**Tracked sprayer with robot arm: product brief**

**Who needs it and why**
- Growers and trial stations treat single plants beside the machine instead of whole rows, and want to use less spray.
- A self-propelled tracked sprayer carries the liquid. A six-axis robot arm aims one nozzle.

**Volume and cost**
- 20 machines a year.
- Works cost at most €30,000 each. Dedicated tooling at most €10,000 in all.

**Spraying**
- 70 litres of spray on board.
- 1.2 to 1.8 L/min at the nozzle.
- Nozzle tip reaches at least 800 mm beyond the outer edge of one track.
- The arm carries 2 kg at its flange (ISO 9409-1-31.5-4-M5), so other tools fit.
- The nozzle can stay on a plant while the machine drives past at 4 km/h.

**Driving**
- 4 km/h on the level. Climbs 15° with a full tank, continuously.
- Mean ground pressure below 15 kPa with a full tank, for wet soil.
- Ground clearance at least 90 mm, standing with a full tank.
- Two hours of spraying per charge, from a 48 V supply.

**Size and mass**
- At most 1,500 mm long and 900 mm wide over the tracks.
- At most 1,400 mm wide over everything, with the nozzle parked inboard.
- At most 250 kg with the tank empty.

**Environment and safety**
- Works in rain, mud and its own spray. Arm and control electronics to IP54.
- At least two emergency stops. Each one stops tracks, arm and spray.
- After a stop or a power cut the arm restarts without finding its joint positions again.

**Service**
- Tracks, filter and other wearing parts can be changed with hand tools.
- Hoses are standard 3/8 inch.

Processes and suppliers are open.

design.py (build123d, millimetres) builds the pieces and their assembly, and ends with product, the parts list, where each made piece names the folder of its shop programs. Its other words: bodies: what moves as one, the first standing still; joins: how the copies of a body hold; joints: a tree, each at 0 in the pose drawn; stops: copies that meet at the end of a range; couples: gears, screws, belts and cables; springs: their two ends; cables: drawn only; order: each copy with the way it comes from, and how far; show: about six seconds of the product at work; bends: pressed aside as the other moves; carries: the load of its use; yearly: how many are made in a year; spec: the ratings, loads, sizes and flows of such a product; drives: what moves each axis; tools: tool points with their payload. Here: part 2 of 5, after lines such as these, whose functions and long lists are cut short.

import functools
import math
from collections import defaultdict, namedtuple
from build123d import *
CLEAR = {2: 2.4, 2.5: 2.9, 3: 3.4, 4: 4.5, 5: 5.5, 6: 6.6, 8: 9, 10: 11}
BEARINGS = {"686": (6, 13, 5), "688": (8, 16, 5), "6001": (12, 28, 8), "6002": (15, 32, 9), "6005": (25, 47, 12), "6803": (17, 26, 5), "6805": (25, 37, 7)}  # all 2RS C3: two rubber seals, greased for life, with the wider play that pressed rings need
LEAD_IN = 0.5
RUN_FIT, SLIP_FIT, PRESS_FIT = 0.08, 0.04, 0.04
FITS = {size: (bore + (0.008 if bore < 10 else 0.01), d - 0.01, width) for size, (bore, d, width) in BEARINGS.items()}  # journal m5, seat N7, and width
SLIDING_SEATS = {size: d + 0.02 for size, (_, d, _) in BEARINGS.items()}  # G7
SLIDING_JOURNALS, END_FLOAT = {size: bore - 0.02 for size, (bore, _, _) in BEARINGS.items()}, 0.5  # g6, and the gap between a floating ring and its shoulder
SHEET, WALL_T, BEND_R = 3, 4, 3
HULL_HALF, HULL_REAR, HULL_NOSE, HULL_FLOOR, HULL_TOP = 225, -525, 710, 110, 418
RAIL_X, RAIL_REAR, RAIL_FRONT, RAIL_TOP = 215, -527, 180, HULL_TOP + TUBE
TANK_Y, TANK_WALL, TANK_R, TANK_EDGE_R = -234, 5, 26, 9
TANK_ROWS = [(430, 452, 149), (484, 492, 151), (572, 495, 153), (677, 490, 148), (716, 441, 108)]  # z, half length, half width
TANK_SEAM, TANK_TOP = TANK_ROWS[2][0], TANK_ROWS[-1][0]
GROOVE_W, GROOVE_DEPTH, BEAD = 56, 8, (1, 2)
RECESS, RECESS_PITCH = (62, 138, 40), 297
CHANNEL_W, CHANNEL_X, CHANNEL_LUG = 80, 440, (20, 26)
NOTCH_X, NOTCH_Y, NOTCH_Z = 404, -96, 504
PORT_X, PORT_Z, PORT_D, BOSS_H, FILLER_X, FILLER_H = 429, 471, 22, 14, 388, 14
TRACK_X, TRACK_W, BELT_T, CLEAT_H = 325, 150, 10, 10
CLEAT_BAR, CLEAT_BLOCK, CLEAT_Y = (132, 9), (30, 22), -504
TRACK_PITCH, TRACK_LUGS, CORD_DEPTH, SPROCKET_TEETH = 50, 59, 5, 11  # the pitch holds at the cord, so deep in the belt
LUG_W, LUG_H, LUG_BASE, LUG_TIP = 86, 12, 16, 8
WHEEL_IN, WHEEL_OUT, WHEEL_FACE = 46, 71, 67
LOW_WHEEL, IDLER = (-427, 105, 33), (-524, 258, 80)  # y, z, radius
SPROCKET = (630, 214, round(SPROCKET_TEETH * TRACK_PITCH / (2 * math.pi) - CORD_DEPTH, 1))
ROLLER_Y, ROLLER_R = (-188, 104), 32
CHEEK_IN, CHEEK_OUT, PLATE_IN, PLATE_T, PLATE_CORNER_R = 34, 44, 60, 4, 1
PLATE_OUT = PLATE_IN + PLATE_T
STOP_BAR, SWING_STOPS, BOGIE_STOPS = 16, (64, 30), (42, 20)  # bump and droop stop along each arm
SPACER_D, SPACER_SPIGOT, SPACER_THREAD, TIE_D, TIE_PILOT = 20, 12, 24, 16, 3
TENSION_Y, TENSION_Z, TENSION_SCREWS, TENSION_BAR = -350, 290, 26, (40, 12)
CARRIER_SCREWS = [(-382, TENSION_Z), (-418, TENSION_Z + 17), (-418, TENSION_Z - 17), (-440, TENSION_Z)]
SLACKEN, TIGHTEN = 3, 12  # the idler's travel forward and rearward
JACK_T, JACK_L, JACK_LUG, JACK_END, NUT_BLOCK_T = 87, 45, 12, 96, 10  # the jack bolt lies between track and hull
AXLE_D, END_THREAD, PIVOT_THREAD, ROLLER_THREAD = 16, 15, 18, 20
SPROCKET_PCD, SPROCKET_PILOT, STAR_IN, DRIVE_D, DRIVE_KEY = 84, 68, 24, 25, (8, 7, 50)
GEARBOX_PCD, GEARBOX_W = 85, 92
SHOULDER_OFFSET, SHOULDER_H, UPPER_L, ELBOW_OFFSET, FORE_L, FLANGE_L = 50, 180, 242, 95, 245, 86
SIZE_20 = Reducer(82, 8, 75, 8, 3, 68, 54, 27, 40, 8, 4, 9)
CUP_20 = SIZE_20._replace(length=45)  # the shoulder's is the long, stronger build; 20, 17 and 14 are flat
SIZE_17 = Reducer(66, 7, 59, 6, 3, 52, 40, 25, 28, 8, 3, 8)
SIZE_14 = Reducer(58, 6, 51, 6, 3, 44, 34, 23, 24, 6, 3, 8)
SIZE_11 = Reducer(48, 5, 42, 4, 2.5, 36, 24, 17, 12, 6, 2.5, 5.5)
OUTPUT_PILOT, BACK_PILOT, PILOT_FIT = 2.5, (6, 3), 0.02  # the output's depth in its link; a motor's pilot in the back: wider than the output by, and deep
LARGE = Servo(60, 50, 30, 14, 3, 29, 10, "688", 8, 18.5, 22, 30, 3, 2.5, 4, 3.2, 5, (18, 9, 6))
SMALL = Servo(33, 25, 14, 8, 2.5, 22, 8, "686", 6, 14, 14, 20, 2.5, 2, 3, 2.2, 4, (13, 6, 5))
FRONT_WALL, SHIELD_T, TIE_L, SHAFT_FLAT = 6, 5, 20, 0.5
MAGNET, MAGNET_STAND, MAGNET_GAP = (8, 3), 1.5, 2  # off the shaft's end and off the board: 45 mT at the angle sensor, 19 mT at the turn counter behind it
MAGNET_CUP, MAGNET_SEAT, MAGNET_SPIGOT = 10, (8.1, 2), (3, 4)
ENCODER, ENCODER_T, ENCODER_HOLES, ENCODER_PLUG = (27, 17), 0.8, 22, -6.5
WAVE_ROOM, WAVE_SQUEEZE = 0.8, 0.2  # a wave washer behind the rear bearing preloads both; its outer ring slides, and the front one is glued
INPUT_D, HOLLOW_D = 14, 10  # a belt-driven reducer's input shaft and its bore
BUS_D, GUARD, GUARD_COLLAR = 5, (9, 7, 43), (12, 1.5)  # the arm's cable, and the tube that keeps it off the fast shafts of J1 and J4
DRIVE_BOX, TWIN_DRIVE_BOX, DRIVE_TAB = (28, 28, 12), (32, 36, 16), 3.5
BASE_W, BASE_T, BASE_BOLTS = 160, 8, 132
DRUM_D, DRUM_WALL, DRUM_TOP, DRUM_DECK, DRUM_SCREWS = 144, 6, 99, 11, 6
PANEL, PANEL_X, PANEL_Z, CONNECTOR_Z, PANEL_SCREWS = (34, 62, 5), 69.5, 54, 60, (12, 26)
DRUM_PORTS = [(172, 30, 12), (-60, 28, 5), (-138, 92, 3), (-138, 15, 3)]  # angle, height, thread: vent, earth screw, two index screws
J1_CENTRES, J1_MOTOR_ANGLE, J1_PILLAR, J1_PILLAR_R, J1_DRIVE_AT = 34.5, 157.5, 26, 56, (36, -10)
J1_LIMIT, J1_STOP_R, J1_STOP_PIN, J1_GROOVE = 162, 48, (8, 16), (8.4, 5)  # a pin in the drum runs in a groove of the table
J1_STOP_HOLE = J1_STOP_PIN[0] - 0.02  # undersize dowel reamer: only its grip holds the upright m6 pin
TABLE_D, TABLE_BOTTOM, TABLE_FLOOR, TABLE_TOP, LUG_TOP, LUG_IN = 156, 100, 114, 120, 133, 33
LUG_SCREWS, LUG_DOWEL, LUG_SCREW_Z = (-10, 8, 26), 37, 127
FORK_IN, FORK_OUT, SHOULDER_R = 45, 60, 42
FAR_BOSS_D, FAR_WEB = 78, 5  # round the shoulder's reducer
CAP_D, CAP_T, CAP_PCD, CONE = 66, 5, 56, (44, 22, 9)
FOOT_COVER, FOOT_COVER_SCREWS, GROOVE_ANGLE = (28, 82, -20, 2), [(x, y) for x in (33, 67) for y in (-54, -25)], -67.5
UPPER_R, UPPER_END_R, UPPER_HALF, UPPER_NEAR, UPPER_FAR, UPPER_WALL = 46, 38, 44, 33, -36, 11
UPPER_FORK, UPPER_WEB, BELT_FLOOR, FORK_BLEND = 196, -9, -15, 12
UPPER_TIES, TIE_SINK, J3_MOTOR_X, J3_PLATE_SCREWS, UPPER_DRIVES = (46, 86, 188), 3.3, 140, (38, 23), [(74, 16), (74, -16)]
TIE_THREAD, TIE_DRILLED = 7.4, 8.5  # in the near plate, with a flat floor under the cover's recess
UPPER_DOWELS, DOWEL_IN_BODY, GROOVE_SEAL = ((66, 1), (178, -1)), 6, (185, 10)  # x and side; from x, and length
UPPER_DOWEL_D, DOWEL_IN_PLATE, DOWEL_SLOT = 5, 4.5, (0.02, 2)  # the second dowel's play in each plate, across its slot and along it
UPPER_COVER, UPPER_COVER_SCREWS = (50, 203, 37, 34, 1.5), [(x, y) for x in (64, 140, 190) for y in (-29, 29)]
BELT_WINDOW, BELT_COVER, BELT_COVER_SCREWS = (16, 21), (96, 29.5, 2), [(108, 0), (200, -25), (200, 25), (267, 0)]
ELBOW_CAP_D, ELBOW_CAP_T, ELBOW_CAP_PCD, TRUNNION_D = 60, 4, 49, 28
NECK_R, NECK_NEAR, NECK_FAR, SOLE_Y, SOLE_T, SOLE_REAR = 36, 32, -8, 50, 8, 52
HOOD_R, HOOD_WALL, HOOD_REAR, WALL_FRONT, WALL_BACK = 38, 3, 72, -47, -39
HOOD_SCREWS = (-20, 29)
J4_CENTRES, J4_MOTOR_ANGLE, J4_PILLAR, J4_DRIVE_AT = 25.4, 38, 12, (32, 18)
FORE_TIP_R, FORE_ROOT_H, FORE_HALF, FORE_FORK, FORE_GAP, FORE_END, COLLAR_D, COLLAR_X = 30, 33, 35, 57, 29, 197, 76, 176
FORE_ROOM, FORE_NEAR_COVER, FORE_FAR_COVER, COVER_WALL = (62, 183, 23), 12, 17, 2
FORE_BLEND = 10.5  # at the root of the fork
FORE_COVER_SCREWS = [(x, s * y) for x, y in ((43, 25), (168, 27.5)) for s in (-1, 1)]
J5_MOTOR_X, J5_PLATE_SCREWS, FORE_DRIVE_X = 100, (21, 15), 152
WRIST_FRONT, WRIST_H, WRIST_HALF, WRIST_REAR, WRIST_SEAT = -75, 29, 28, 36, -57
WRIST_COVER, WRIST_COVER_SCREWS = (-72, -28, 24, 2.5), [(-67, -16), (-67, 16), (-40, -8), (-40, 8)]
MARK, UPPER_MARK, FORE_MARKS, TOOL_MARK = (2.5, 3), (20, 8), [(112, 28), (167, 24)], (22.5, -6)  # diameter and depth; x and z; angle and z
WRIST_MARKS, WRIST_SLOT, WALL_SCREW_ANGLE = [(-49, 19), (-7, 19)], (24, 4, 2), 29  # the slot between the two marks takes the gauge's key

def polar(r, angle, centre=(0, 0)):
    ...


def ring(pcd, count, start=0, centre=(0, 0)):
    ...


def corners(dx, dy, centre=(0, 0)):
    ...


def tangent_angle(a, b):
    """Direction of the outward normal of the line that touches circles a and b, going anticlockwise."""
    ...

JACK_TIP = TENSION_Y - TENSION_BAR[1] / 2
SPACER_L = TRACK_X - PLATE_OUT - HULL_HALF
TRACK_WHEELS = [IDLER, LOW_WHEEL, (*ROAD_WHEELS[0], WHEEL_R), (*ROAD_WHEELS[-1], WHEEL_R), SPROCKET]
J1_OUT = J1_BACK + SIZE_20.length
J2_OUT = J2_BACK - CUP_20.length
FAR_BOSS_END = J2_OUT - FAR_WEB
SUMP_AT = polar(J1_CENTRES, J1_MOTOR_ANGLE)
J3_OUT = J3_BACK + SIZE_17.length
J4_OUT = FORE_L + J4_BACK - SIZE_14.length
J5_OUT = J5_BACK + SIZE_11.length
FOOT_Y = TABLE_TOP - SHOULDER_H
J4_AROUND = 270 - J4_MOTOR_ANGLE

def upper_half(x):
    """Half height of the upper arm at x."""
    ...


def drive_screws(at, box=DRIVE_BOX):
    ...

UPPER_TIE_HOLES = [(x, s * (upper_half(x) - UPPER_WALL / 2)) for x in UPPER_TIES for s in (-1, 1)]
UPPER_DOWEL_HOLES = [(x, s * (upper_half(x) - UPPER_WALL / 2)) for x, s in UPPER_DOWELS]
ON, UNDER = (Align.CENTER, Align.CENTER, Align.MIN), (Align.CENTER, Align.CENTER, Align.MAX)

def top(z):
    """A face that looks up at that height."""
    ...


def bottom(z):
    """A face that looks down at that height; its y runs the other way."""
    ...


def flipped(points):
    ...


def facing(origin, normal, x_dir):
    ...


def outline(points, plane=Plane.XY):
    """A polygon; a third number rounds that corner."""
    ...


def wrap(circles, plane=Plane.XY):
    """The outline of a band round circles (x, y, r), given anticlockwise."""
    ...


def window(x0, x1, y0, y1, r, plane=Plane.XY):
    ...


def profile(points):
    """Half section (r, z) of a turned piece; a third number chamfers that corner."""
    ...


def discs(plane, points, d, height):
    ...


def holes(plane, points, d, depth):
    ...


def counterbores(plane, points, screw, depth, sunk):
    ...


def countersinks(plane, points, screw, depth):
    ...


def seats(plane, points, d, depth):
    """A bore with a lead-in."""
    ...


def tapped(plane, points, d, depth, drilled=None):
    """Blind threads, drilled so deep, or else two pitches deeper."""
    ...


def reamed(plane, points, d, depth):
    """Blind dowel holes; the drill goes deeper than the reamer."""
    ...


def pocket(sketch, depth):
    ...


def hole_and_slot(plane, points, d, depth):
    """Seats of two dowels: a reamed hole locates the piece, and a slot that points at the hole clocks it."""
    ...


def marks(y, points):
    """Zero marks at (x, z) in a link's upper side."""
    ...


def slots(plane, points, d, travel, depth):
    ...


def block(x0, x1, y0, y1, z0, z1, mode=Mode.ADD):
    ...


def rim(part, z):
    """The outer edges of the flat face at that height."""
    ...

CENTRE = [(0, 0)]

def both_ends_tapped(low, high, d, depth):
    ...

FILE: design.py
def make_nut_block():
    screws, front = [(y - JACK_TIP, z - TENSION_Z) for y, z in CARRIER_SCREWS], -SLACKEN - 2
    _, high, low, rear = screws
    with BuildPart() as nut:  # takes the carrier's four bolts behind the inner plate, and the jack bolt in its lug
        extrude(wrap([(front - 2, 10, 2), (*high, 8), (*rear, 8), (*low, 8), (front - 2, -10, 2)]), JACK_END - PLATE_OUT)
        block(rear[0] - 10, front - JACK_LUG, -30, 30, NUT_BLOCK_T, JACK_END - PLATE_OUT, Mode.SUBTRACT)
        holes(top(NUT_BLOCK_T), screws, 8, NUT_BLOCK_T)
        holes(facing((front, 0, JACK_T - PLATE_OUT), (1, 0, 0), (0, 1, 0)), CENTRE, 8, JACK_LUG)
    return nut.part


def sleeve(d, bore, length):
    with BuildPart() as tube:
        revolve(profile([(bore / 2, 0), (d / 2, 0, 0.4), (d / 2, length, 0.4), (bore / 2, length)]), Axis.Z)
    return tube.part


def make_frame_spacer():
    with BuildPart() as boss:  # welded into the hull's side; its thread is blind, so the hull stays tight
        spigot, r, pilot, floor = SPACER_SPIGOT / 2, SPACER_D / 2, TIE_D / 2 + 0.2, SPACER_L - TIE_PILOT - 0.5
        revolve(profile([(0, -WALL_T), (spigot, -WALL_T, LEAD_IN), (spigot, 0), (r, 0), (r, SPACER_L, 0.2), (pilot, SPACER_L, 0.3), (pilot, floor), (0, floor)]), Axis.Z)
        tapped(top(SPACER_L), CENTRE, 8, SPACER_THREAD)
    return boss.part


def make_stop_post():
    with BuildPart() as post:
        Box(STOP_BAR, STOP_BAR, PLATE_OUT - CHEEK_IN, align=ON)
        holes(top(PLATE_OUT - CHEEK_IN), CENTRE, CLEAR[8], PLATE_OUT - CHEEK_IN)
    return post.part


def make_tie_tube():
    with BuildPart() as tube:  # its inner end enters a frame spacer and carries the frame until the bolts are in
        discs(top(-PLATE_OUT - TIE_PILOT), CENTRE, TIE_D, PLATE_IN + PLATE_OUT + TIE_PILOT)
        holes(top(PLATE_IN), CENTRE, CLEAR[8], PLATE_IN + PLATE_OUT + TIE_PILOT)
    return tube.part


ROLLER_END, ROLLER_SEAT = 68, 57


def make_roller():
    with BuildPart() as roller:
        seat = FITS["6002"][1] / 2
        half = [(15, WHEEL_IN), (ROLLER_R, WHEEL_IN), (ROLLER_R, ROLLER_END, 1.5), (ROLLER_R - 5, ROLLER_END), (ROLLER_R - 5, ROLLER_END - 2),
                (seat, ROLLER_END - 2, LEAD_IN), (seat, ROLLER_SEAT), (13, ROLLER_SEAT), (13, ROLLER_SEAT - 2), (9, ROLLER_SEAT - 2)]
        revolve(profile([(r, -z, *c) for r, z, *c in half[::-1]] + half), Axis.Z)
    return roller.part


def make_roller_axle():
    with BuildPart() as axle:
        d, _, width = FITS["6002"]
        foot, end, slip = HULL_HALF - TRACK_X, ROLLER_SEAT + width, (BEARINGS["6002"][0] - SLIP_FIT) / 2
        revolve(profile([(0, foot), (14, foot, LEAD_IN), (14, -ROLLER_END - 4, LEAD_IN), (10, -ROLLER_END - 4), (10, -end), (d / 2, -end), (d / 2, -ROLLER_SEAT), (slip, -ROLLER_SEAT), (slip, end, LEAD_IN), (0, end)]), Axis.Z)
        both_ends_tapped(foot, end, 10, ROLLER_THREAD)
    return axle.part


# ================================================================ track drive
WALL_OUT = HULL_HALF - TRACK_X
WALL_IN = WALL_OUT - WALL_T
HUB_END, HUB_D, RIM_WEB, SPROCKET_WINDOW = 50, 100, 54, 24
NOSE_D, NOSE_BEARING, SEAL_SLEEVE, SHAFT_SEAL = 58, -38, (30, 17), (47, 7)  # the housing reaches into the hub, and carries a second bearing there
HUB_FLOOR = NOSE_BEARING + BEARINGS["6005"][2] + SEAL_SLEEVE[1]
HOUSING_END = HUB_FLOOR - 8
SPIGOT_END = WALL_IN + END_FLOAT  # short of the gearbox, so that the flange clamps the thinnest wall
WALL_SEAT_END = SPIGOT_END + BEARINGS["6005"][2]
KEYWAY_TO = DRIVE_D / 2 + 3.3
KEYS = (20, WALL_IN - GEARBOX_W / 2)


def make_bearing_housing():
    with BuildPart() as housing:
        sliding = SLIDING_SEATS["6005"] / 2  # both outer rings float: the gearbox alone fixes the shaft along its axis
        revolve(profile([(sliding, SPIGOT_END, LEAD_IN), (27.9, SPIGOT_END, LEAD_IN), (27.9, WALL_OUT), (54, WALL_OUT, LEAD_IN), (54, WALL_OUT + 8, LEAD_IN), (NOSE_D / 2, WALL_OUT + 8), (NOSE_D / 2, HOUSING_END, 1),
                         (sliding, HOUSING_END, 1), (sliding, NOSE_BEARING - 1), (20, NOSE_BEARING - 1), (20, WALL_SEAT_END), (sliding, WALL_SEAT_END)]), Axis.Z)
        holes(top(WALL_OUT + 8), ring(GEARBOX_PCD, 4, 45), CLEAR[8], 8)
    return housing.part


def make_drive_shaft():
    with BuildPart() as shaft:
        r, inner, outer = DRIVE_D / 2, WALL_IN - GEARBOX_W + 1, HUB_END - 1
        slip, journal, width = r - SLIP_FIT / 2, FITS["6005"][0] / 2, FITS["6005"][2]
        revolve(profile([(0, inner), (slip, inner, 1), (slip, WALL_IN), (journal, WALL_IN), (journal, WALL_IN + width), (15, WALL_IN + width, LEAD_IN), (15, NOSE_BEARING, LEAD_IN),
                         (journal, NOSE_BEARING), (journal, NOSE_BEARING + width), (slip, NOSE_BEARING + width), (slip, outer, 1), (0, outer)]), Axis.Z)
        both_ends_tapped(inner, outer, 8, END_THREAD)
        with BuildSketch(Plane.YZ.offset(r - 4)):  # DIN 6885 keyseats
            with Locations(*[(0, z) for z in KEYS]):
                SlotOverall(DRIVE_KEY[2], DRIVE_KEY[0], rotation=90)
        extrude(amount=5, mode=Mode.SUBTRACT)
    return shaft.part


def keyway(low, high):
    block(0, KEYWAY_TO, -DRIVE_KEY[0] / 2, DRIVE_KEY[0] / 2, low, high, Mode.SUBTRACT)


def make_sprocket_hub():
    with BuildPart() as hub:
        pilot, bell, bore = (SPROCKET_PILOT - 0.1) / 2, NOSE_D / 2 + 1.5, DRIVE_D / 2
        half = [(HUB_D / 2, STAR_IN, 1), (pilot, STAR_IN), (pilot, HUB_END, 1)]
        revolve(profile([(r, -z, *c) for r, z, *c in half[::-1]] + half + [(bore, HUB_END, LEAD_IN), (bore, HUB_FLOOR, LEAD_IN), (bell, HUB_FLOOR), (bell, -HUB_END, LEAD_IN)]), Axis.Z)
        keyway(HUB_FLOOR, HUB_END)
        tapped(top(STAR_IN), ring(SPROCKET_PCD, 4, 45), 8, 18)
        tapped(bottom(-STAR_IN), ring(SPROCKET_PCD, 4, 45), 8, 18)
    return hub.part


def sprocket_holes(face, depth):
    holes(face, ring(SPROCKET_PCD, 4, 45), CLEAR[8], depth)
    holes(face, ring(104, 4), SPROCKET_WINDOW, depth)


def make_sprocket_star():
    thick = CHEEK_OUT - STAR_IN
    with BuildPart() as star:
        with BuildSketch(top(STAR_IN)):
            Circle(SPROCKET[2])
            root = SPROCKET[2] - LUG_H - 2
            with PolarLocations(0, SPROCKET_TEETH):
                add(outline([(root, -LUG_TIP / 2 - 2, 4.5), (SPROCKET[2] + 1, -LUG_BASE / 2 - 4), (SPROCKET[2] + 1, LUG_BASE / 2 + 4), (root, LUG_TIP / 2 + 2, 4.5)]), mode=Mode.SUBTRACT)
        extrude(amount=thick)
        holes(top(CHEEK_OUT), CENTRE, SPROCKET_PILOT, thick)
        sprocket_holes(top(CHEEK_OUT), thick)
    return star.part


def make_sprocket_rim():
    with BuildPart() as wheel:
        r = SPROCKET[2]
        revolve(profile([(SPROCKET_PILOT / 2, CHEEK_OUT, LEAD_IN), (r, CHEEK_OUT, 1.5), (r, WHEEL_OUT, 1.5), (r - 6, WHEEL_OUT), (r - 9, RIM_WEB), (SPROCKET_PILOT / 2, RIM_WEB)]), Axis.Z)
        sprocket_holes(top(RIM_WEB), RIM_WEB - CHEEK_OUT)
    return wheel.part


def track_stations():
    """Point and outward angle of each cleat on the track's inner face, and the angle at which one lies in the sprocket's wrap. They are evenly spaced along the cord."""
    angles = [tangent_angle(a, b) for a, b in zip(TRACK_WHEELS, TRACK_WHEELS[1:] + TRACK_WHEELS[:1])]
    runs = []
    for k, (here, there) in enumerate(zip(TRACK_WHEELS, TRACK_WHEELS[1:] + TRACK_WHEELS[:1])):
        sweep = (angles[k] - angles[k - 1]) % 360
        runs.append(((here[2] + CORD_DEPTH) * math.radians(sweep), here, angles[k - 1], True))
        runs.append((math.dist(polar(here[2], angles[k], here), polar(there[2], angles[k], there)), here, angles[k], False))
    length = sum(run[0] for run in runs)
    stations, in_wrap = [], []
    for k in range(TRACK_LUGS):
        s = (k * length / TRACK_LUGS + IDLER[0] - CLEAT_Y) % length
        for size, wheel, angle, curved in runs:
            if s < size:
                break
            s -= size
        angle += math.degrees(s / (wheel[2] + CORD_DEPTH)) if curved else 0
        stations.append((polar(0 if curved else s, angle + 90, polar(wheel[2], angle, wheel)), angle))
        in_wrap += [angle] if curved and wheel is SPROCKET else []
    return stations, in_wrap[len(in_wrap) // 2]


def make_track():
    def bar(width, base, tip, start, end):
        return Solid.extrude(outline([(start, -base / 2), (end, -tip / 2), (end, tip / 2), (start, base / 2)], top(-width / 2)), (0, 0, width))

    with BuildPart() as tooth:
        add(bar(CLEAT_BAR[0], CLEAT_BAR[1] + 5, CLEAT_BAR[1], BELT_T - 3, BELT_T + CLEAT_H))
        add(bar(CLEAT_BLOCK[0], CLEAT_BLOCK[1] + 5, CLEAT_BLOCK[1], BELT_T - 3, BELT_T + CLEAT_H))
        add(bar(LUG_W, LUG_BASE, LUG_TIP, 1, -LUG_H))
    with BuildPart() as track:
        extrude(wrap([(y, z, r + BELT_T) for y, z, r in TRACK_WHEELS]), TRACK_W / 2, both=True)
        extrude(wrap(TRACK_WHEELS), TRACK_W / 2, both=True, mode=Mode.SUBTRACT)
        with Locations(*[Location(point, angle) for point, angle in track_stations()[0]]):
            add(tooth.part)
    return track.part


# ================================================================ tank
def cushion(rows, x0, x1, radius, inset):
    """The tank's section between x0 and x1, its edges rounded, all of it smaller by inset."""
    side = [(w, z) for z, _, w in rows] + [(-w, z) for z, _, w in rows[::-1]]
    front = [(min(n, x1), z) for z, n, _ in rows] + [(max(-n, x0), z) for z, n, _ in rows[::-1]]
    with BuildPart() as core:
        extrude(offset(outline(side, Plane.YZ), -radius, kind=Kind.INTERSECTION, mode=Mode.PRIVATE), 600, both=True)
        extrude(offset(outline(front, Plane.XZ), -radius, kind=Kind.INTERSECTION, mode=Mode.PRIVATE), 200, both=True, mode=Mode.INTERSECT)
        offset(amount=radius - inset, kind=Kind.ARC)
    return core.part


def dent(x0, x1, y0, y1, z0, z1, radius, inset):
    with BuildPart() as tool:
        block(x0 - inset, x1 + inset, y0 - inset, y1 + inset, z0 - inset, z1 + inset)
        fillet(tool.edges(), radius + inset)
    return tool.part


@functools.cache
def tank_body(inset):
    """The tank as a solid, smaller by inset: three barrels on a waist that forms the two strap grooves."""
    inner, outer, far = RAIL_X - GROOVE_W / 2, RAIL_X + GROOVE_W / 2, 600
    dents = [dent(x - RECESS[0] / 2, x + RECESS[0] / 2, -RECESS[1] / 2, RECESS[1] / 2, TANK_TOP - RECESS[2], 800, 10, inset) for x in (-RECESS_PITCH, 0, RECESS_PITCH)]
    for s in (-1, 1):
        dents.append(dent(*sorted((s * CHANNEL_X, s * far)), -CHANNEL_W / 2, CHANNEL_W / 2, 300, 800, 14, inset))
        dents.append(dent(*sorted((s * NOTCH_X, s * far)), -300, NOTCH_Y, 300, NOTCH_Z, 10, inset))
    with BuildPart() as body:
        add(cushion(TANK_ROWS, -outer - 60, outer + 60, TANK_R, GROOVE_DEPTH + inset))
        for x0, x1 in ((-far, -outer), (-inner, inner), (outer, far)):
            add(cushion(TANK_ROWS, x0, x1, TANK_R, inset))
        for tool in dents:
            whole = body.part
            add(tool, mode=Mode.SUBTRACT)
            fillet(new_edges(whole, tool, combined=body.part), TANK_EDGE_R - inset)
        whole = body.part
        discs(top(TANK_TOP - 20), [(FILLER_X, 0)], 36 - 2 * inset, 20 + FILLER_H - inset)
        for s in (-1, 1):
            discs(facing((s * (CHANNEL_X - 10), 0, TANK_SEAM), (s, 0, 0), (0, 1, 0)), CENTRE, CHANNEL_LUG[0] - 2 * inset, 10 + CHANNEL_LUG[1] - inset)
        fillet([edge for edge in body.edges().filter_by(GeomType.CIRCLE) if edge.is_closed and whole.distance_to(edge @ 0) < 0.01], 2 + inset)
    return body.part


@functools.cache
def tank_outside():
    with BuildPart() as body:
        block(-600, 600, -250, 250, TANK_SEAM - BEAD[1] / 2, TANK_SEAM + BEAD[1] / 2)  # the bead along the mould's parting
        add(tank_body(-BEAD[0]), mode=Mode.INTERSECT)
        add(tank_body(0))
    return body.part


def make_tank():
    with BuildPart() as tank:
        add(tank_outside())
        add(tank_body(TANK_WALL), mode=Mode.SUBTRACT)
        holes(Plane.XZ.offset(-NOTCH_Y), [(s * PORT_X, PORT_Z) for s in (-1, 1)], PORT_D, TANK_WALL + 1)  # for the two bosses
        holes(top(TANK_TOP + FILLER_H), [(FILLER_X, 0)], 27, TANK_WALL + FILLER_H + 1)  # M27 x 2
    return tank.part


# ================================================================ servos
def stack_top(m):
    return -FRONT_WALL - 1 - m.winding


def shield_back(m):
    return -m.housing - SHIELD_T


def brake_back(m):
    return shield_back(m) - m.brake


def rear_shoulder(m):
    return 1 + WAVE_ROOM - m.housing


def tie_holes(m):
    return ring((m.d + m.stator_d) / 2, 3, 90)


def lead_hole(m):
    return 0, -(m.stator_d + m.bore) / 4


def servo_housing(m):
    seat, pilot = SLIDING_SEATS[m.bearing], (m.pilot - PILOT_FIT) / 2
    lip, room = (m.shaft + 5) / 2, m.stator_d / 2 - 1
    with BuildPart() as housing:
        revolve(profile([(lip, 2), (pilot, 2, 0.3), (pilot, 0), (m.d / 2, 0, LEAD_IN), (m.d / 2, -m.housing), (m.stator_d / 2 + 0.02, -m.housing, 0.3), (m.stator_d / 2 + 0.02, stack_top(m)),
                         (room, stack_top(m)), (room, -FRONT_WALL), (seat / 2, -FRONT_WALL, 0.3), (seat / 2, -1), (lip, -1)]), Axis.Z)
        holes(top(0), ring(m.mount_pcd, 4, 45), m.mount, FRONT_WALL)
        tapped(bottom(-m.housing), flipped(tie_holes(m)), m.tie, TIE_L - m.brake - SHIELD_T + 1)
    return housing.part


def servo_shield(m):
    seat, width = SLIDING_SEATS[m.bearing], BEARINGS[m.bearing][2]
    lip, spigot, front = (m.shaft + 5) / 2, m.stator_d / 2 - 0.02, 1 - m.housing
    with BuildPart() as shield:
        revolve(profile([(seat / 2, front, 0.3), (spigot, front, 0.3), (spigot, -m.housing), (m.d / 2, -m.housing), (m.d / 2, shield_back(m)), (lip, shield_back(m)), (lip, front - width), (seat / 2, front - width)]), Axis.Z)
        holes(top(-m.housing), tie_holes(m), CLEAR[m.tie], SHIELD_T)
        holes(top(front), [lead_hole(m)], m.wires + 1, SHIELD_T + 1)
    return shield.part


def servo_shaft(m):
    r, rotor, end, (socket, depth) = FITS[m.bearing][0] / 2, m.shaft / 2 + 0.98, brake_back(m), MAGNET_SPIGOT
    with BuildPart() as shaft:
        revolve(profile([(0, m.stub), (r, m.stub, 0.3), (r, -FRONT_WALL), (rotor, -FRONT_WALL), (rotor, rear_shoulder(m)), (r, rear_shoulder(m)), (r, end, 0.3), (0, end)]), Axis.Z)
        reamed(bottom(end), CENTRE, socket, depth + 0.5)
        block(m.shaft / 2 - SHAFT_FLAT, r, -r, r, m.stub - (11 if m is LARGE else 8), m.stub, Mode.SUBTRACT)
        block(m.shaft / 2 - SHAFT_FLAT, r, -r, r, end, shield_back(m) - 1, Mode.SUBTRACT)
    return shaft.part


def make_large_servo_housing():
    return servo_housing(LARGE)


def make_small_servo_housing():
    return servo_housing(SMALL)


def make_large_servo_shield():
    return servo_shield(LARGE)


def make_small_servo_shield():
    return servo_shield(SMALL)


def make_large_servo_shaft():
    return servo_shaft(LARGE)


def make_small_servo_shaft():
    return servo_shaft(SMALL)


def make_magnet_holder():
    (d, length), (seat, depth), cup = MAGNET_SPIGOT, MAGNET_SEAT, MAGNET_CUP / 2
    spigot, neck, mouth = (d - SLIP_FIT) / 2, SMALL.shaft / 2 - SHAFT_FLAT, MAGNET_STAND + depth
    with BuildPart() as holder:  # z = 0 is the shaft's end; wider than the bearings' bores, it goes on after the brake
        revolve(profile([(0, -length), (spigot, -length, 0.3), (spigot, 0), (neck, 0), (neck, 0.5), (cup, 0.5), (cup, mouth), (seat / 2, mouth, 0.3), (seat / 2, MAGNET_STAND), (0, MAGNET_STAND)]), Axis.Z)
    return holder.part


def make_encoder_board():
    with BuildPart() as board:
        Box(*ENCODER, ENCODER_T, align=ON)
        holes(top(ENCODER_T), [(s * ENCODER_HOLES / 2, 0) for s in (-1, 1)], 2.2, ENCODER_T)
    return board.part


def servo_holes(m, x):
    holes(top(m.plate), [(x, 0)], m.pilot + 0.2, m.plate)
    holes(top(m.plate), ring(m.mount_pcd, 4, 45, (x, 0)), CLEAR[m.mount], m.plate)


def flange_holes(reducer, turn=0, centre=(0, 0)):
    return ring(reducer.pcd, reducer.screws, 180 / reducer.screws + turn, centre)


def output_holes(reducer, turn=0, centre=(0, 0)):
    return ring(reducer.out_pcd, reducer.out_screws, 180 / reducer.out_screws + turn, centre)


J1_PILLARS = [polar(J1_PILLAR_R, s * 60) for s in (-1, 1)]
J4_PILLARS = [(0, s * SIZE_14.pcd / 2) for s in (-1, 1)]


def make_j1_motor_plate():
    with BuildPart() as plate:
        middle = (J1_CENTRES, 0, 22)
        extrude(wrap([(*J1_PILLARS[0], 9), middle, (*J1_PILLARS[1], 9), middle]), LARGE.plate)
        servo_holes(LARGE, J1_CENTRES)
        slots(top(LARGE.plate), J1_PILLARS, CLEAR[5], 3, LARGE.plate)
    return plate.part


def slotted_plate(m, screws, screw):
    with BuildPart() as plate:
        extrude(window(-screws[0] - 6.5, screws[0] + 6.5, -screws[1] - 5, screws[1] + 5, 5), m.plate)
        servo_holes(m, 0)
        slots(top(m.plate), corners(*screws), CLEAR[screw], 2.5, m.plate)
    return plate.part


def make_j3_motor_plate():
    return slotted_plate(LARGE, J3_PLATE_SCREWS, 4)


def make_j5_motor_plate():
    return slotted_plate(SMALL, J5_PLATE_SCREWS, 3)


def make_j4_motor_plate():
    with BuildPart() as plate:
        extrude(wrap([(*J4_PILLARS[0], 5.5), (J4_CENTRES, 0, 15), (*J4_PILLARS[1], 5.5)]), SMALL.plate)
        holes(top(SMALL.plate), CENTRE, 18, SMALL.plate)
        servo_holes(SMALL, J4_CENTRES)
        slots(top(SMALL.plate), J4_PILLARS, CLEAR[3], 2, SMALL.plate)
    return plate.part


def adapter(m, reducer):
    with BuildPart() as plate:
        spigot, inner, end = (reducer.out_d + BACK_PILOT[0] - PILOT_FIT) / 2, (reducer.out_d + 1.5) / 2, m.plate + BACK_PILOT[1] - 0.5  # the ring centres the motor on the reducer
        revolve(profile([(m.pilot / 2, 0, 0.3), (reducer.flange_d / 2, 0), (reducer.flange_d / 2, m.plate), (spigot, m.plate), (spigot, end, 0.3), (inner, end), (inner, m.plate), (m.pilot / 2, m.plate)]), Axis.Z)
        holes(top(m.plate), ring(m.mount_pcd, 4, 45), CLEAR[m.mount], m.plate)
        holes(top(m.plate), flange_holes(reducer), CLEAR[reducer.screw], m.plate)
    return plate.part


def make_j2_adapter():
    return adapter(LARGE, CUP_20)


def make_j6_adapter():
    return adapter(SMALL, SIZE_11)

def make_guard_tube():
    (d, bore, length), (collar, thick), seat = GUARD, GUARD_COLLAR, (HOLLOW_D - SLIP_FIT) / 2
    with BuildPart() as tube:  # z = 0 is the reducer's output face; the tube turns with the output
        revolve(profile([(bore / 2, -length, 0.4), (d / 2, -length, 0.3), (d / 2, -9), (seat, -9, 0.3), (seat, 0), (collar / 2, 0), (collar / 2, thick), (bore / 2, thick, 0.8)]), Axis.Z)
    return tube.part


def make_j1_pillar():
    return sleeve(12, CLEAR[5], J1_PILLAR)


def make_j4_pillar():
    return sleeve(7, CLEAR[3], J4_PILLAR)


# ================================================================ base and turret
def output_seat(plane, reducer, depth, web, turn=0):
    """Room for a reducer's nose, the pilot of its output flange so deep below the face, and the screw holes through the web."""
    holes(plane, CENTRE, reducer.body_d + 2, depth - OUTPUT_PILOT)
    seats(plane.offset(OUTPUT_PILOT - depth), CENTRE, reducer.out_d, OUTPUT_PILOT)
    holes(plane, output_holes(reducer, turn), CLEAR[reducer.out_screw], depth + web)


def radial(angle, z, d=DRUM_D):
    return facing((*polar(d / 2, angle), z), (*polar(1, angle), 0), (0, 0, 1))


def make_base_flange():
    with BuildPart() as flange:
        with BuildSketch():
            RectangleRounded(BASE_W, BASE_W, 10)
        extrude(amount=BASE_T)
        holes(top(BASE_T), CENTRE, DRUM_D + 0.1, 1)
        holes(top(BASE_T), [SUMP_AT], 50, 5)  # room for the encoder, with a drain in its floor
        holes(top(BASE_T), [SUMP_AT], 5, BASE_T)
        holes(top(BASE_T), corners(BASE_BOLTS / 2, BASE_BOLTS / 2), CLEAR[8], BASE_T)
        counterbores(bottom(0), flipped(ring(DRUM_D - DRUM_WALL, DRUM_SCREWS)), 3, BASE_T, 3.5)
        tapped(top(BASE_T - 1), drive_screws(J1_DRIVE_AT), 3, 5)
    return flange.part


def make_base_drum():
    with BuildPart() as drum:
        r, inner, deck, bore = DRUM_D / 2, DRUM_D / 2 - DRUM_WALL, DRUM_TOP - DRUM_DECK, SIZE_20.body_d / 2
        revolve(profile([(inner, BASE_T - 1), (r, BASE_T - 1, 0.3), (r, DRUM_TOP, LEAD_IN), (bore, DRUM_TOP), (bore, deck, LEAD_IN), (inner, deck)]), Axis.Z)
        tapped(bottom(BASE_T - 1), flipped(ring(DRUM_D - DRUM_WALL, DRUM_SCREWS)), 3, 7.5)
        holes(top(DRUM_TOP), flange_holes(SIZE_20, J1_MOTOR_ANGLE), SIZE_20.screw, DRUM_DECK)
        holes(top(DRUM_TOP), [polar(J1_PILLAR_R, J1_MOTOR_ANGLE + s * 60) for s in (-1, 1)], 5, DRUM_DECK)
        holes(top(DRUM_TOP), [(J1_STOP_R, 0)], J1_STOP_HOLE, DRUM_DECK)
        block(PANEL_X, r + 1, -r, r, PANEL_Z - PANEL[1] / 2 - 1, PANEL_Z + PANEL[1] / 2 + 1, Mode.SUBTRACT)
        flat = Plane.YZ.offset(PANEL_X)
        holes(flat, [(0, CONNECTOR_Z)], 24, 8)
        holes(flat, corners(*PANEL_SCREWS, (0, PANEL_Z)), 3, 8)
        for angle, z, thread in DRUM_PORTS:
            holes(radial(angle, z), CENTRE, thread, DRUM_WALL + 1)
    return drum.part


def make_connector_panel():
    with BuildPart() as panel:
        with BuildSketch():
            RectangleRounded(*PANEL[:2], 3)
        extrude(amount=PANEL[2])
        holes(top(PANEL[2]), corners(*PANEL_SCREWS), CLEAR[3], PANEL[2])
        holes(top(PANEL[2]), [(0, CONNECTOR_Z - PANEL_Z)], 16, PANEL[2])  # M16 x 1.5
    return panel.part


V_RING, V_RING_SQUEEZE = (126, 134, 3.4), 0.4
TABLE_EARTH, TABLE_DRAIN, TABLE_HOLE = (60, 0), (-71.5, 0), 16


def make_turntable():
    with BuildPart() as table:
        revolve(profile([(0, TABLE_BOTTOM), (TABLE_D / 2, TABLE_BOTTOM, LEAD_IN), (TABLE_D / 2, TABLE_TOP), (0, TABLE_TOP)]), Axis.Z)
        with BuildSketch(top(TABLE_TOP)) as tray:
            Circle(TABLE_D / 2 - 4)
            Rectangle(TABLE_D, 2 * LUG_IN, mode=Mode.INTERSECT)
            fillet(tray.vertices(), 7)
        extrude(amount=TABLE_FLOOR - TABLE_TOP, mode=Mode.SUBTRACT)
        for s in (-1, 1):  # the lugs that the cheeks are screwed to
            block(-17, 43, s * LUG_IN, s * FORK_IN, TABLE_TOP, LUG_TOP)
            side = facing((0, s * FORK_IN, LUG_SCREW_Z), (0, s, 0), (1, 0, 0))
            holes(side, [(x, 0) for x in LUG_SCREWS], 5, FORK_IN - LUG_IN)
            holes(side, [(LUG_DOWEL, 0)], 4, FORK_IN - LUG_IN)
        output_seat(bottom(TABLE_BOTTOM), SIZE_20, J1_OUT - TABLE_BOTTOM, TABLE_FLOOR - J1_OUT)
        holes(top(TABLE_FLOOR), CENTRE, TABLE_HOLE, TABLE_FLOOR - J1_OUT)
        tapped(top(TABLE_FLOOR), [TABLE_EARTH], 5, 9)
        holes(top(TABLE_FLOOR), [TABLE_DRAIN], 3, TABLE_FLOOR - TABLE_BOTTOM)  # lets rain out beyond the seal
        width, depth = J1_GROOVE
        end = J1_LIMIT - math.degrees((width - J1_STOP_PIN[0]) / 2 / J1_STOP_R)
        with BuildSketch(top(TABLE_BOTTOM)):
            SlotArc(Edge.make_circle(J1_STOP_R, start_angle=-end, end_angle=end), width)
        extrude(amount=depth, mode=Mode.SUBTRACT)
        revolve(window(V_RING[0] / 2 - 0.1, V_RING[1] / 2 + 1, TABLE_BOTTOM, TABLE_BOTTOM + 2, 0, Plane.XZ), Axis.Z, mode=Mode.SUBTRACT)
    return table.part


CHEEK_SCREWS = [(SHOULDER_OFFSET + x, LUG_SCREW_Z - SHOULDER_H) for x in LUG_SCREWS]
CHEEK_DOWEL = (SHOULDER_OFFSET + LUG_DOWEL, LUG_SCREW_Z - SHOULDER_H)


def cheek_sketch(plane):
    toe, heel, slope, throat = 93, 4, 52, -50
    crest = polar(SHOULDER_R, slope)
    under = polar(SHOULDER_R, math.degrees(math.atan2(throat, heel) - math.acos(SHOULDER_R / math.hypot(throat, heel))))
    knee = (toe, crest[1] - (toe - crest[0]) / math.tan(math.radians(slope)))
    with BuildSketch() as sketch:
        with BuildLine():
            ThreePointArc(crest, (-SHOULDER_R, 0), under)
            Polyline(under, (heel, throat), (heel, FOOT_Y), (toe, FOOT_Y), knee, crest)
        make_face()
        fillet(sketch.vertices().sort_by_distance((*knee, 0))[0], 40)
        fillet(sketch.vertices().sort_by_distance((heel, throat, 0))[0], 9)
    return plane * sketch.face()


def make_near_cheek():
    thick = FORK_OUT - FORK_IN
    with BuildPart() as cheek:
        extrude(cheek_sketch(top(FORK_IN)), thick)
        fillet(rim(cheek, FORK_OUT), 2)
        x0, x1, y1, sunk = FOOT_COVER
        pocket(window(x0, x1, FOOT_Y - 10, y1, 4, top(FORK_OUT)), sunk)
        extrude(wrap([(0, 0, 4), (*polar(75, GROOVE_ANGLE), 4)], top(FORK_IN)), 8, mode=Mode.SUBTRACT)  # cable way
        seats(top(FORK_OUT), CENTRE, TRUNNION_D, thick)
        tapped(top(FORK_OUT), ring(CAP_PCD, 8), 3, 7)
        tapped(top(FORK_OUT - sunk), FOOT_COVER_SCREWS, 2.5, 7)
        counterbores(top(FORK_OUT), CHEEK_SCREWS, 5, thick, thick / 2)
        reamed(bottom(FORK_IN), flipped([CHEEK_DOWEL]), 4, 8)
    return cheek.part


FAR_CAP_SCREWS = ring(CAP_PCD + 5, 4)


def make_far_cheek():
    thick = FORK_OUT - FORK_IN
    with BuildPart() as cheek:
        extrude(cheek_sketch(top(-FORK_OUT)), thick)
        fillet(rim(cheek, -FORK_OUT), 2)
        discs(bottom(-FORK_OUT), CENTRE, FAR_BOSS_D, -FORK_OUT - FAR_BOSS_END)
        output_seat(top(-FORK_IN), CUP_20, -FORK_IN - J2_OUT, FAR_WEB)
        holes(bottom(FAR_BOSS_END), FAR_CAP_SCREWS, 2.5, FAR_WEB + OUTPUT_PILOT)
        counterbores(bottom(-FORK_OUT), flipped(CHEEK_SCREWS), 5, thick, thick / 2)
        reamed(top(-FORK_IN), [CHEEK_DOWEL], 4, 8)
    return cheek.part


def make_foot_cover():
    x0, x1, y1, thick = FOOT_COVER
    with BuildPart() as cover:
        extrude(outline([(x0 + 0.3, FOOT_Y + 0.3), (x1 - 0.3, FOOT_Y + 0.3), (x1 - 0.3, y1 - 0.3, 4), (x0 + 0.3, y1 - 0.3, 4)]), thick)
        countersinks(top(thick), FOOT_COVER_SCREWS, 2.5, thick)
    return cover.part


TRUNNION_BORE, CABLE_WINDOW, SHOULDER_WINDOW_Z, ELBOW_WINDOW_Z = 21, 8, FORK_IN + 4.5, UPPER_NEAR + 4


def trunnion(face, shoulder, cap, window_z):
    """A cap on a cheek's face; its hollow spigot lets the cable through, and slides in a 6805 bearing, as the reducer fixes the joint along its axis."""
    d, width = SLIDING_JOURNALS["6805"], BEARINGS["6805"][2]
    spigot, end = (TRUNNION_D - SLIP_FIT) / 2, shoulder - width
    revolve(profile([(TRUNNION_BORE / 2, end, LEAD_IN), (d / 2, end, LEAD_IN), (d / 2, shoulder), (spigot, shoulder, 0.3), (spigot, face), *cap, (0, face - 1), (TRUNNION_BORE / 2, face - 1)]), Axis.Z)
    holes(facing((TRUNNION_D / 2, 0, window_z), (1, 0, 0), (0, 1, 0)), CENTRE, CABLE_WINDOW, 6)


SHOULDER_CAP_SCREWS = ring(CAP_PCD, 8, -GROOVE_ANGLE)
ELBOW_GROOVE_ANGLE = 150


def make_shoulder_trunnion():
    with BuildPart() as cap:
        lid, tip = FORK_OUT + CAP_T, FORK_OUT + CAP_T + CONE[2]
        trunnion(FORK_OUT, UPPER_HALF + END_FLOAT, [(CAP_D / 2, FORK_OUT), (CAP_D / 2, lid, 1), (CONE[0] / 2, lid), (CONE[1] / 2, tip), (0, tip)], SHOULDER_WINDOW_Z)
        counterbores(top(lid), SHOULDER_CAP_SCREWS, 3, CAP_T, 3)
    return cap.part


def make_far_cap():
    with BuildPart() as cap:  # hides the output screws of J2
        revolve(profile([(25, 0), (CAP_D / 2 + 1, 0), (CAP_D / 2 + 1, 3, 1), (27, 3), (25, 7), (CONE[1] / 2, 11), (0, 11), (0, 9), (CONE[1] / 2, 9), (24, 5)]), Axis.Z)
        countersinks(top(3), FAR_CAP_SCREWS, 2.5, 3)
    return cap.part


# ================================================================ upper arm
UPPER_OUTLINE = [(0, 0, UPPER_R), (UPPER_L, 0, UPPER_END_R)]
ELBOW_AT = [(UPPER_L, 0)]
GROOVE, GROOVE_TURN = (8, 7.5), polar(34, ELBOW_GROOVE_ANGLE, ELBOW_AT[0])  # width and depth of the cable way to the elbow, and its corner


def upper_room(plane, end):
    """The hollow from the shoulder's barrel to x = end."""
    with BuildSketch() as room:
        add(outline([(0, UPPER_WALL - UPPER_R), (end, UPPER_WALL - upper_half(end), 9), (end, upper_half(end) - UPPER_WALL, 9), (0, UPPER_R - UPPER_WALL)]))
        Circle(UPPER_R - 4)
    return plane * room.face()


def make_upper_arm_body():
    rib = J3_MOTOR_X - J3_PLATE_SCREWS[0] - 6
    with BuildPart() as body:
        extrude(wrap(UPPER_OUTLINE, top(UPPER_FAR)), UPPER_NEAR - UPPER_FAR)
        block(UPPER_FORK, UPPER_L + 50, -50, 50, UPPER_WEB, UPPER_NEAR, Mode.SUBTRACT)
        fillet(body.edges().filter_by(Axis.Z).filter_by_position(Axis.X, UPPER_FORK - 0.01, UPPER_FORK + 0.01), FORK_BLEND)
        pocket(upper_room(top(UPPER_NEAR), rib), UPPER_NEAR - UPPER_FAR)
        pocket(window(rib - 10, J3_MOTOR_X - 22, -9, 9, 0, top(UPPER_NEAR)), 5)  # for the lead of J3
        marks(upper_half(UPPER_MARK[0]), [UPPER_MARK])
        pocket(window(J3_MOTOR_X - 32, J3_MOTOR_X + 32, -32, 32, 20, top(UPPER_NEAR)), UPPER_NEAR - UPPER_FAR)
        belt_room = top(BELT_FLOOR)
        pocket(outline([(50, -30), (UPPER_L, -28.5), (UPPER_L, 28.5), (50, 30)], belt_room), BELT_FLOOR - UPPER_FAR)
        holes(belt_room, ELBOW_AT, SIZE_17.flange_d + 2, BELT_FLOOR - UPPER_FAR)
        seats(bottom(BELT_FLOOR), ELBOW_AT, SIZE_17.body_d, UPPER_WEB - BELT_FLOOR)
        holes(top(UPPER_WEB), flange_holes(SIZE_17, 30, ELBOW_AT[0]), SIZE_17.screw, UPPER_WEB - BELT_FLOOR)
        tapped(bottom(BELT_FLOOR), corners(*J3_PLATE_SCREWS, (J3_MOTOR_X, 0)), 4, 9.5)
        holes(top(UPPER_NEAR), UPPER_TIE_HOLES, CLEAR[4], UPPER_NEAR - UPPER_FAR)
        reamed(top(UPPER_NEAR), UPPER_DOWEL_HOLES, UPPER_DOWEL_D, DOWEL_IN_BODY)
        reamed(bottom(UPPER_FAR), flipped(UPPER_DOWEL_HOLES), UPPER_DOWEL_D, DOWEL_IN_BODY)
    return body.part


def belt_cover_sketch(plane, gap):
    x0, half, _ = BELT_COVER
    with BuildSketch() as sketch:
        add(outline([(x0 + gap, gap - half, 6.5 - gap), (UPPER_L, gap - half), (UPPER_L, half - gap), (x0 + gap, half - gap, 6.5 - gap)]))
        with Locations(*ELBOW_AT):
            Circle(half - gap)
    return plane * sketch.face()


def make_upper_arm_far_plate():
    thick = UPPER_HALF + UPPER_FAR
    with BuildPart() as plate:
        extrude(wrap(UPPER_OUTLINE, top(-UPPER_HALF)), thick)
        fillet(rim(plate, -UPPER_HALF), 1.5)
        seats(top(UPPER_FAR), CENTRE, CUP_20.body_d, thick)
        holes(top(UPPER_FAR), flange_holes(CUP_20), CUP_20.screw, thick)
        hole_and_slot(top(UPPER_FAR), UPPER_DOWEL_HOLES, UPPER_DOWEL_D, DOWEL_IN_PLATE)
        counterbores(bottom(-UPPER_HALF), UPPER_TIE_HOLES, 4, thick, TIE_SINK)
        tapped(top(UPPER_FAR), [at for drive in UPPER_DRIVES for at in drive_screws(drive)], 3, 5)
        outside = bottom(-UPPER_HALF)  # the belt of J3 is tensioned and changed from here
        pocket(belt_cover_sketch(outside, 0), BELT_COVER[2])
        pocket(wrap([(J3_MOTOR_X, 0, BELT_WINDOW[0]), (UPPER_L, 0, BELT_WINDOW[1])], outside), thick)
        holes(outside, corners(*J3_PLATE_SCREWS, (J3_MOTOR_X, 0)), 6, thick)
        holes(outside, BELT_COVER_SCREWS, 2.5, thick)
    return plate.part


def make_belt_cover():
    thick = BELT_COVER[2]
    with BuildPart() as cover:
        extrude(belt_cover_sketch(Plane.XY, 0.3), thick)
        countersinks(top(thick), BELT_COVER_SCREWS, 2.5, thick)
    return cover.part


def upper_cover_sketch(plane, gap):
    x0, x1, y0, y1, _ = UPPER_COVER
    return outline([(x0 + gap, gap - y0, 12), (x1 - gap, gap - y1, 12), (x1 - gap, y1 - gap, 12), (x0 + gap, y0 - gap, 12)], plane)


def make_upper_arm_near_plate():
    thick, inside = UPPER_HALF - UPPER_NEAR, top(UPPER_NEAR)
    _, seat, width = FITS["6805"]
    with BuildPart() as plate:
        extrude(wrap(UPPER_OUTLINE, inside), thick)
        fillet(rim(plate, UPPER_HALF), 2)
        pocket(upper_cover_sketch(top(UPPER_HALF), 0), UPPER_COVER[4])
        pocket(window(53, 182, -24, 24, 6.5, top(UPPER_HALF)), thick)
        with BuildSketch(inside):  # room for the cable's loop
            Circle(UPPER_R - 6)
            Rectangle(90, 46, align=(Align.MIN, Align.CENTER))
        extrude(amount=3, mode=Mode.SUBTRACT)
        for a, b in ((ELBOW_AT[0], GROOVE_TURN), (GROOVE_TURN, (172, GROOVE_TURN[1]))):  # cable way
            extrude(wrap([(*a, GROOVE[0] / 2), (*b, GROOVE[0] / 2)], inside), GROOVE[1], mode=Mode.SUBTRACT)
        seats(top(UPPER_HALF), CENTRE, seat, width)
        holes(top(UPPER_HALF), CENTRE, round(seat) - 3, thick)
        seats(top(UPPER_HALF), ELBOW_AT, TRUNNION_D, thick)
        tapped(top(UPPER_HALF), ring(ELBOW_CAP_PCD, 6, 0, ELBOW_AT[0]), 3, 7)
        holes(top(UPPER_HALF), UPPER_COVER_SCREWS, 2.5, thick)
        tapped(bottom(UPPER_NEAR), UPPER_TIE_HOLES, 4, TIE_THREAD, TIE_DRILLED)
        hole_and_slot(bottom(UPPER_NEAR), flipped(UPPER_DOWEL_HOLES), UPPER_DOWEL_D, DOWEL_IN_PLATE)
    return plate.part


def make_upper_arm_cover():
    with BuildPart() as cover:
        extrude(upper_cover_sketch(Plane.XY, 0.3), 2)
        fillet(rim(cover, 2), 0.5)
        countersinks(top(2), UPPER_COVER_SCREWS, 2.5, 2)
    return cover.part


def make_elbow_trunnion():
    with BuildPart() as cap:
        lid = UPPER_HALF + ELBOW_CAP_T
        trunnion(UPPER_HALF, NECK_NEAR + END_FLOAT, [(ELBOW_CAP_D / 2, UPPER_HALF), (ELBOW_CAP_D / 2, lid, 1), (0, lid)], ELBOW_WINDOW_Z)
        counterbores(top(lid), ring(ELBOW_CAP_PCD, 6, -ELBOW_GROOVE_ANGLE), 3, ELBOW_CAP_T, 2)
    return cap.part


# ================================================================ elbow
SOLE_TOP, SOLE_HALF, NECK_CABLE_Z = SOLE_Y + SOLE_T, HOOD_R - HOOD_WALL - 0.3, 18


def hood_sketch(x, inset):
    """The round-topped section of the elbow, across J4."""
    r = HOOD_R - inset
    with BuildSketch() as sketch:
        with BuildLine():
            ThreePointArc((r, ELBOW_OFFSET), (0, ELBOW_OFFSET + r), (-r, ELBOW_OFFSET))
            Polyline((-r, ELBOW_OFFSET), (-r, SOLE_Y + inset), (r, SOLE_Y + inset), (r, ELBOW_OFFSET))
        make_face()
    return facing((x, 0, 0), (1, 0, 0), (0, 0, -1)) * sketch.face()


WALL_SCREW = facing(((WALL_FRONT + WALL_BACK) / 2, *polar(HOOD_R, 90 - WALL_SCREW_ANGLE, (ELBOW_OFFSET, 0))), (0, *polar(1, 90 - WALL_SCREW_ANGLE)), (1, 0, 0))  # the index screw of J4


def make_elbow_bracket():
    _, seat, width = FITS["6805"]
    with BuildPart() as bracket:
        with BuildSketch(top(NECK_FAR)):
            Circle(NECK_R)
            add(outline([polar(NECK_R, -8), (43, SOLE_Y, 6.5), (SOLE_REAR, SOLE_Y), (SOLE_REAR, SOLE_TOP), (WALL_FRONT, SOLE_TOP), (WALL_FRONT, SOLE_Y), polar(NECK_R, 192)]))
        extrude(amount=NECK_NEAR - NECK_FAR)
        extrude(outline([(WALL_FRONT, SOLE_Y), (SOLE_REAR, SOLE_Y), (SOLE_REAR, SOLE_TOP), (WALL_BACK, SOLE_TOP, 6.5), (WALL_BACK, SOLE_TOP + 10), (WALL_FRONT, SOLE_TOP + 10)]), SOLE_HALF, both=True)
        extrude(hood_sketch(WALL_FRONT, 0), WALL_BACK - WALL_FRONT)
        output_seat(bottom(NECK_FAR), SIZE_17, J3_OUT - NECK_FAR, 6)
        seats(top(NECK_NEAR), CENTRE, seat, width)
        holes(top(NECK_NEAR), CENTRE, round(seat) - 3, NECK_NEAR - J3_OUT - 6)
        front = facing((WALL_FRONT, ELBOW_OFFSET, 0), (-1, 0, 0), (0, 0, 1))
        holes(front, CENTRE, SIZE_14.body_d, WALL_BACK - WALL_FRONT)
        holes(front, flange_holes(SIZE_14, J4_AROUND), SIZE_14.screw, WALL_BACK - WALL_FRONT)
        tapped(WALL_SCREW, CENTRE, 3, 7)
        sole = facing((0, SOLE_TOP, 0), (0, 1, 0), (1, 0, 0))
        holes(sole, [(0, -NECK_CABLE_Z)], 10, SOLE_TOP - 12)  # cable way
        tapped(sole, flipped(drive_screws(J4_DRIVE_AT)), 3, 5)
        for face in (top(SOLE_HALF), bottom(-SOLE_HALF)):
            tapped(face, [(x, face.z_dir.Z * (SOLE_Y + SOLE_T / 2)) for x in HOOD_SCREWS], 2.5, 6.5)
    return bracket.part


def hood_body(inset):
    rear = HOOD_REAR - inset
    with BuildPart() as body:
        extrude(hood_sketch(WALL_BACK + 0.2 - inset, inset), rear - WALL_BACK - 0.2 + inset)
        back = body.faces().sort_by(Axis.X)[-1]
        fillet(back.edges().sort_by(Axis.Y)[1:], 16 - inset)
        extrude(outline([(-50, SOLE_Y + inset), (rear, SOLE_Y + inset, 18 - inset), (rear, 140), (-50, 140)]), 50, both=True, mode=Mode.INTERSECT)
    return body.part


def make_elbow_hood():
    with BuildPart() as hood:
        add(hood_body(0))
        add(hood_body(HOOD_WALL), mode=Mode.SUBTRACT)
        block(-50, SOLE_REAR + 0.3, SOLE_Y - 1, SOLE_TOP, HOOD_WALL - HOOD_R, HOOD_R - HOOD_WALL, Mode.SUBTRACT)
        for face in (top(HOOD_R), bottom(-HOOD_R)):
            countersinks(face, [(x, face.z_dir.Z * (SOLE_Y + SOLE_T / 2)) for x in HOOD_SCREWS], 2.5, HOOD_WALL)
    return hood.part


# ================================================================ forearm
WRIST_TRUNNION_D, WRIST_BORE, WRIST_TRUNNION_SCREWS, FORE_PLUG_D, FORE_BACK_WALL = 19.5, 13, ring(29, 3, 60), 32, 5


def make_forearm_body():
    with BuildPart() as body:
        side = [(0, FORE_TIP_R), (COLLAR_X - 20, FORE_ROOT_H), (COLLAR_X - 3, FORE_ROOT_H, 9), (COLLAR_X + 4, COLLAR_D / 2 + 2), (FORE_END, COLLAR_D / 2 + 2)]
        with BuildSketch():
            add(outline(side + [(x, -y, *r) for x, y, *r in side[::-1]]))
            Circle(FORE_TIP_R)
        extrude(amount=FORE_HALF, both=True)
        with BuildSketch(Plane.YZ.offset(FORE_END)) as collar:
            Circle(COLLAR_D / 2)
            Rectangle(2 * FORE_ROOT_H + 1, COLLAR_D + 4)
            fillet(collar.vertices().filter_by_position(Axis.Y, -FORE_HALF, FORE_HALF).filter_by(lambda corner: abs(corner.Y) > 1), 9)
        extrude(amount=FORE_END + 2 * FORE_TIP_R, dir=(-1, 0, 0), mode=Mode.INTERSECT)
        extrude(outline([(-50, -FORE_GAP), (FORE_FORK, -FORE_GAP, FORE_BLEND), (FORE_FORK, FORE_GAP, FORE_BLEND), (-50, FORE_GAP)], Plane.XZ), 50, both=True, mode=Mode.SUBTRACT)
        x0, x1, half = FORE_ROOM
        pocket(window(x0, x1, -half, half, 9, top(FORE_HALF)), 2 * FORE_HALF - FORE_BACK_WALL)
        root = facing((FORE_END, 0, 0), (1, 0, 0), (0, 0, 1))
        output_seat(root, SIZE_14, FORE_END - J4_OUT, J4_OUT - x1)
        holes(root, CENTRE, GUARD_COLLAR[0] + 1, FORE_END - x1)
        holes(facing((FORE_FORK, 0, 0), (-1, 0, 0), (0, 0, 1)), CENTRE, FORE_PLUG_D, x0 - FORE_FORK + 2)  # the driver's way to the screws of J4
        near, far, arm = top(FORE_HALF), bottom(-FORE_HALF), FORE_HALF - FORE_GAP
        seats(near, CENTRE, WRIST_TRUNNION_D, arm)
        holes(near, WRIST_TRUNNION_SCREWS, 2.5, arm)
        seats(far, CENTRE, SIZE_11.body_d, arm)
        holes(far, flange_holes(SIZE_11), SIZE_11.screw, arm)
        holes(far, [(J5_MOTOR_X, 0)], SMALL.d + 4, FORE_BACK_WALL)
        holes(far, corners(*J5_PLATE_SCREWS, (J5_MOTOR_X, 0)) + drive_screws((FORE_DRIVE_X, 0), TWIN_DRIVE_BOX), 3, FORE_BACK_WALL)
        marks(FORE_ROOT_H, FORE_MARKS)
        for face in (near, far):
            holes(face, FORE_COVER_SCREWS[:2], 2.5, arm)
            tapped(face, FORE_COVER_SCREWS[2:], 2.5, 6)
    return body.part


def cover_body(height, inset):
    with BuildPart() as body:
        extrude(wrap([(0, 0, FORE_TIP_R - 0.5 - inset), (178, -18.3, 14 - inset), (178, 18.3, 14 - inset)]), height - inset)
        fillet(rim(body, height - inset), 10 - inset)
    return body.part


def forearm_cover(height):
    with BuildPart() as room:
        add(cover_body(height, COVER_WALL))
        holes(top(height), FORE_COVER_SCREWS, 8.5, height)
    with BuildPart() as cover:
        add(cover_body(height, 0))
        add(room.part, mode=Mode.SUBTRACT)
        counterbores(top(height), FORE_COVER_SCREWS, 2.5, height, height - 5)
    return cover.part


def make_forearm_near_cover():
    return forearm_cover(FORE_NEAR_COVER)


def make_forearm_far_cover():
    return forearm_cover(FORE_FAR_COVER)


def make_wrist_trunnion():
    d, width = SLIDING_JOURNALS["6803"], BEARINGS["6803"][2]
    spigot, shoulder, end = (WRIST_TRUNNION_D - SLIP_FIT) / 2, WRIST_HALF + END_FLOAT, WRIST_HALF - width
    with BuildPart() as pin:
        revolve(profile([(WRIST_BORE / 2, end, 0.3), (d / 2, end, 0.3), (d / 2, shoulder), (spigot, shoulder, 0.3), (spigot, FORE_HALF), (18, FORE_HALF), (18, FORE_HALF + 3, LEAD_IN), (WRIST_BORE / 2, FORE_HALF + 3, 1.5)]), Axis.Z)
        holes(top(FORE_HALF + 3), WRIST_TRUNNION_SCREWS, CLEAR[2.5], 3)
    return pin.part


# ================================================================ wrist
def wrist_cover_sketch(plane, gap):
    x0, x1, half, _ = WRIST_COVER
    with BuildSketch() as sketch:
        add(window(x0 + gap, 0, gap - half, half - gap, 7))
        Circle(-x1 + gap, mode=Mode.SUBTRACT)
        fillet(sketch.vertices().filter_by_position(Axis.X, x1, 0), 3.5 - gap)
    return plane * sketch.face()


def make_wrist_body():
    _, seat, width = FITS["6803"]
    with BuildPart() as body:
        half = [(WRIST_FRONT, WRIST_H - 2, 4), (-55, WRIST_H, 60), (12, WRIST_H, 14), (WRIST_REAR, 7, 10)]
        extrude(outline(half + [(x, -y, r) for x, y, r in half[::-1]]), WRIST_HALF, both=True)
        fillet([*rim(body, WRIST_HALF), *rim(body, -WRIST_HALF)], 2)
        front = facing((WRIST_FRONT, 0, 0), (-1, 0, 0), (0, 0, 1))
        seats(front, CENTRE, SIZE_11.flange_d + 0.1, WRIST_SEAT - WRIST_FRONT)
        holes(front, CENTRE, SMALL.d + 2, -4 - WRIST_FRONT)
        tapped(front.offset(WRIST_FRONT - WRIST_SEAT), flange_holes(SIZE_11), SIZE_11.screw, 6)
        output_seat(bottom(-WRIST_HALF), SIZE_11, WRIST_HALF + J5_OUT, 5)
        seats(top(WRIST_HALF), CENTRE, seat, width)
        holes(top(WRIST_HALF), CENTRE, round(seat) - 3, WRIST_HALF - J5_OUT - 5)
        pocket(wrist_cover_sketch(top(WRIST_HALF), 0), WRIST_COVER[3])
        pocket(window(-54, -45, -9, 9, 3.5, top(WRIST_HALF)), WRIST_HALF - 14)  # inspection window
        holes(top(WRIST_HALF), WRIST_COVER_SCREWS, 2.5, WRIST_HALF - 13)
        marks(WRIST_H, WRIST_MARKS)
        (x0, z), (x1, _), (length, wide, deep) = *WRIST_MARKS, WRIST_SLOT
        slots(facing((0, WRIST_H, 0), (0, 1, 0), (1, 0, 0)), [((x0 + x1) / 2, -z)], wide, length, deep)
    return body.part
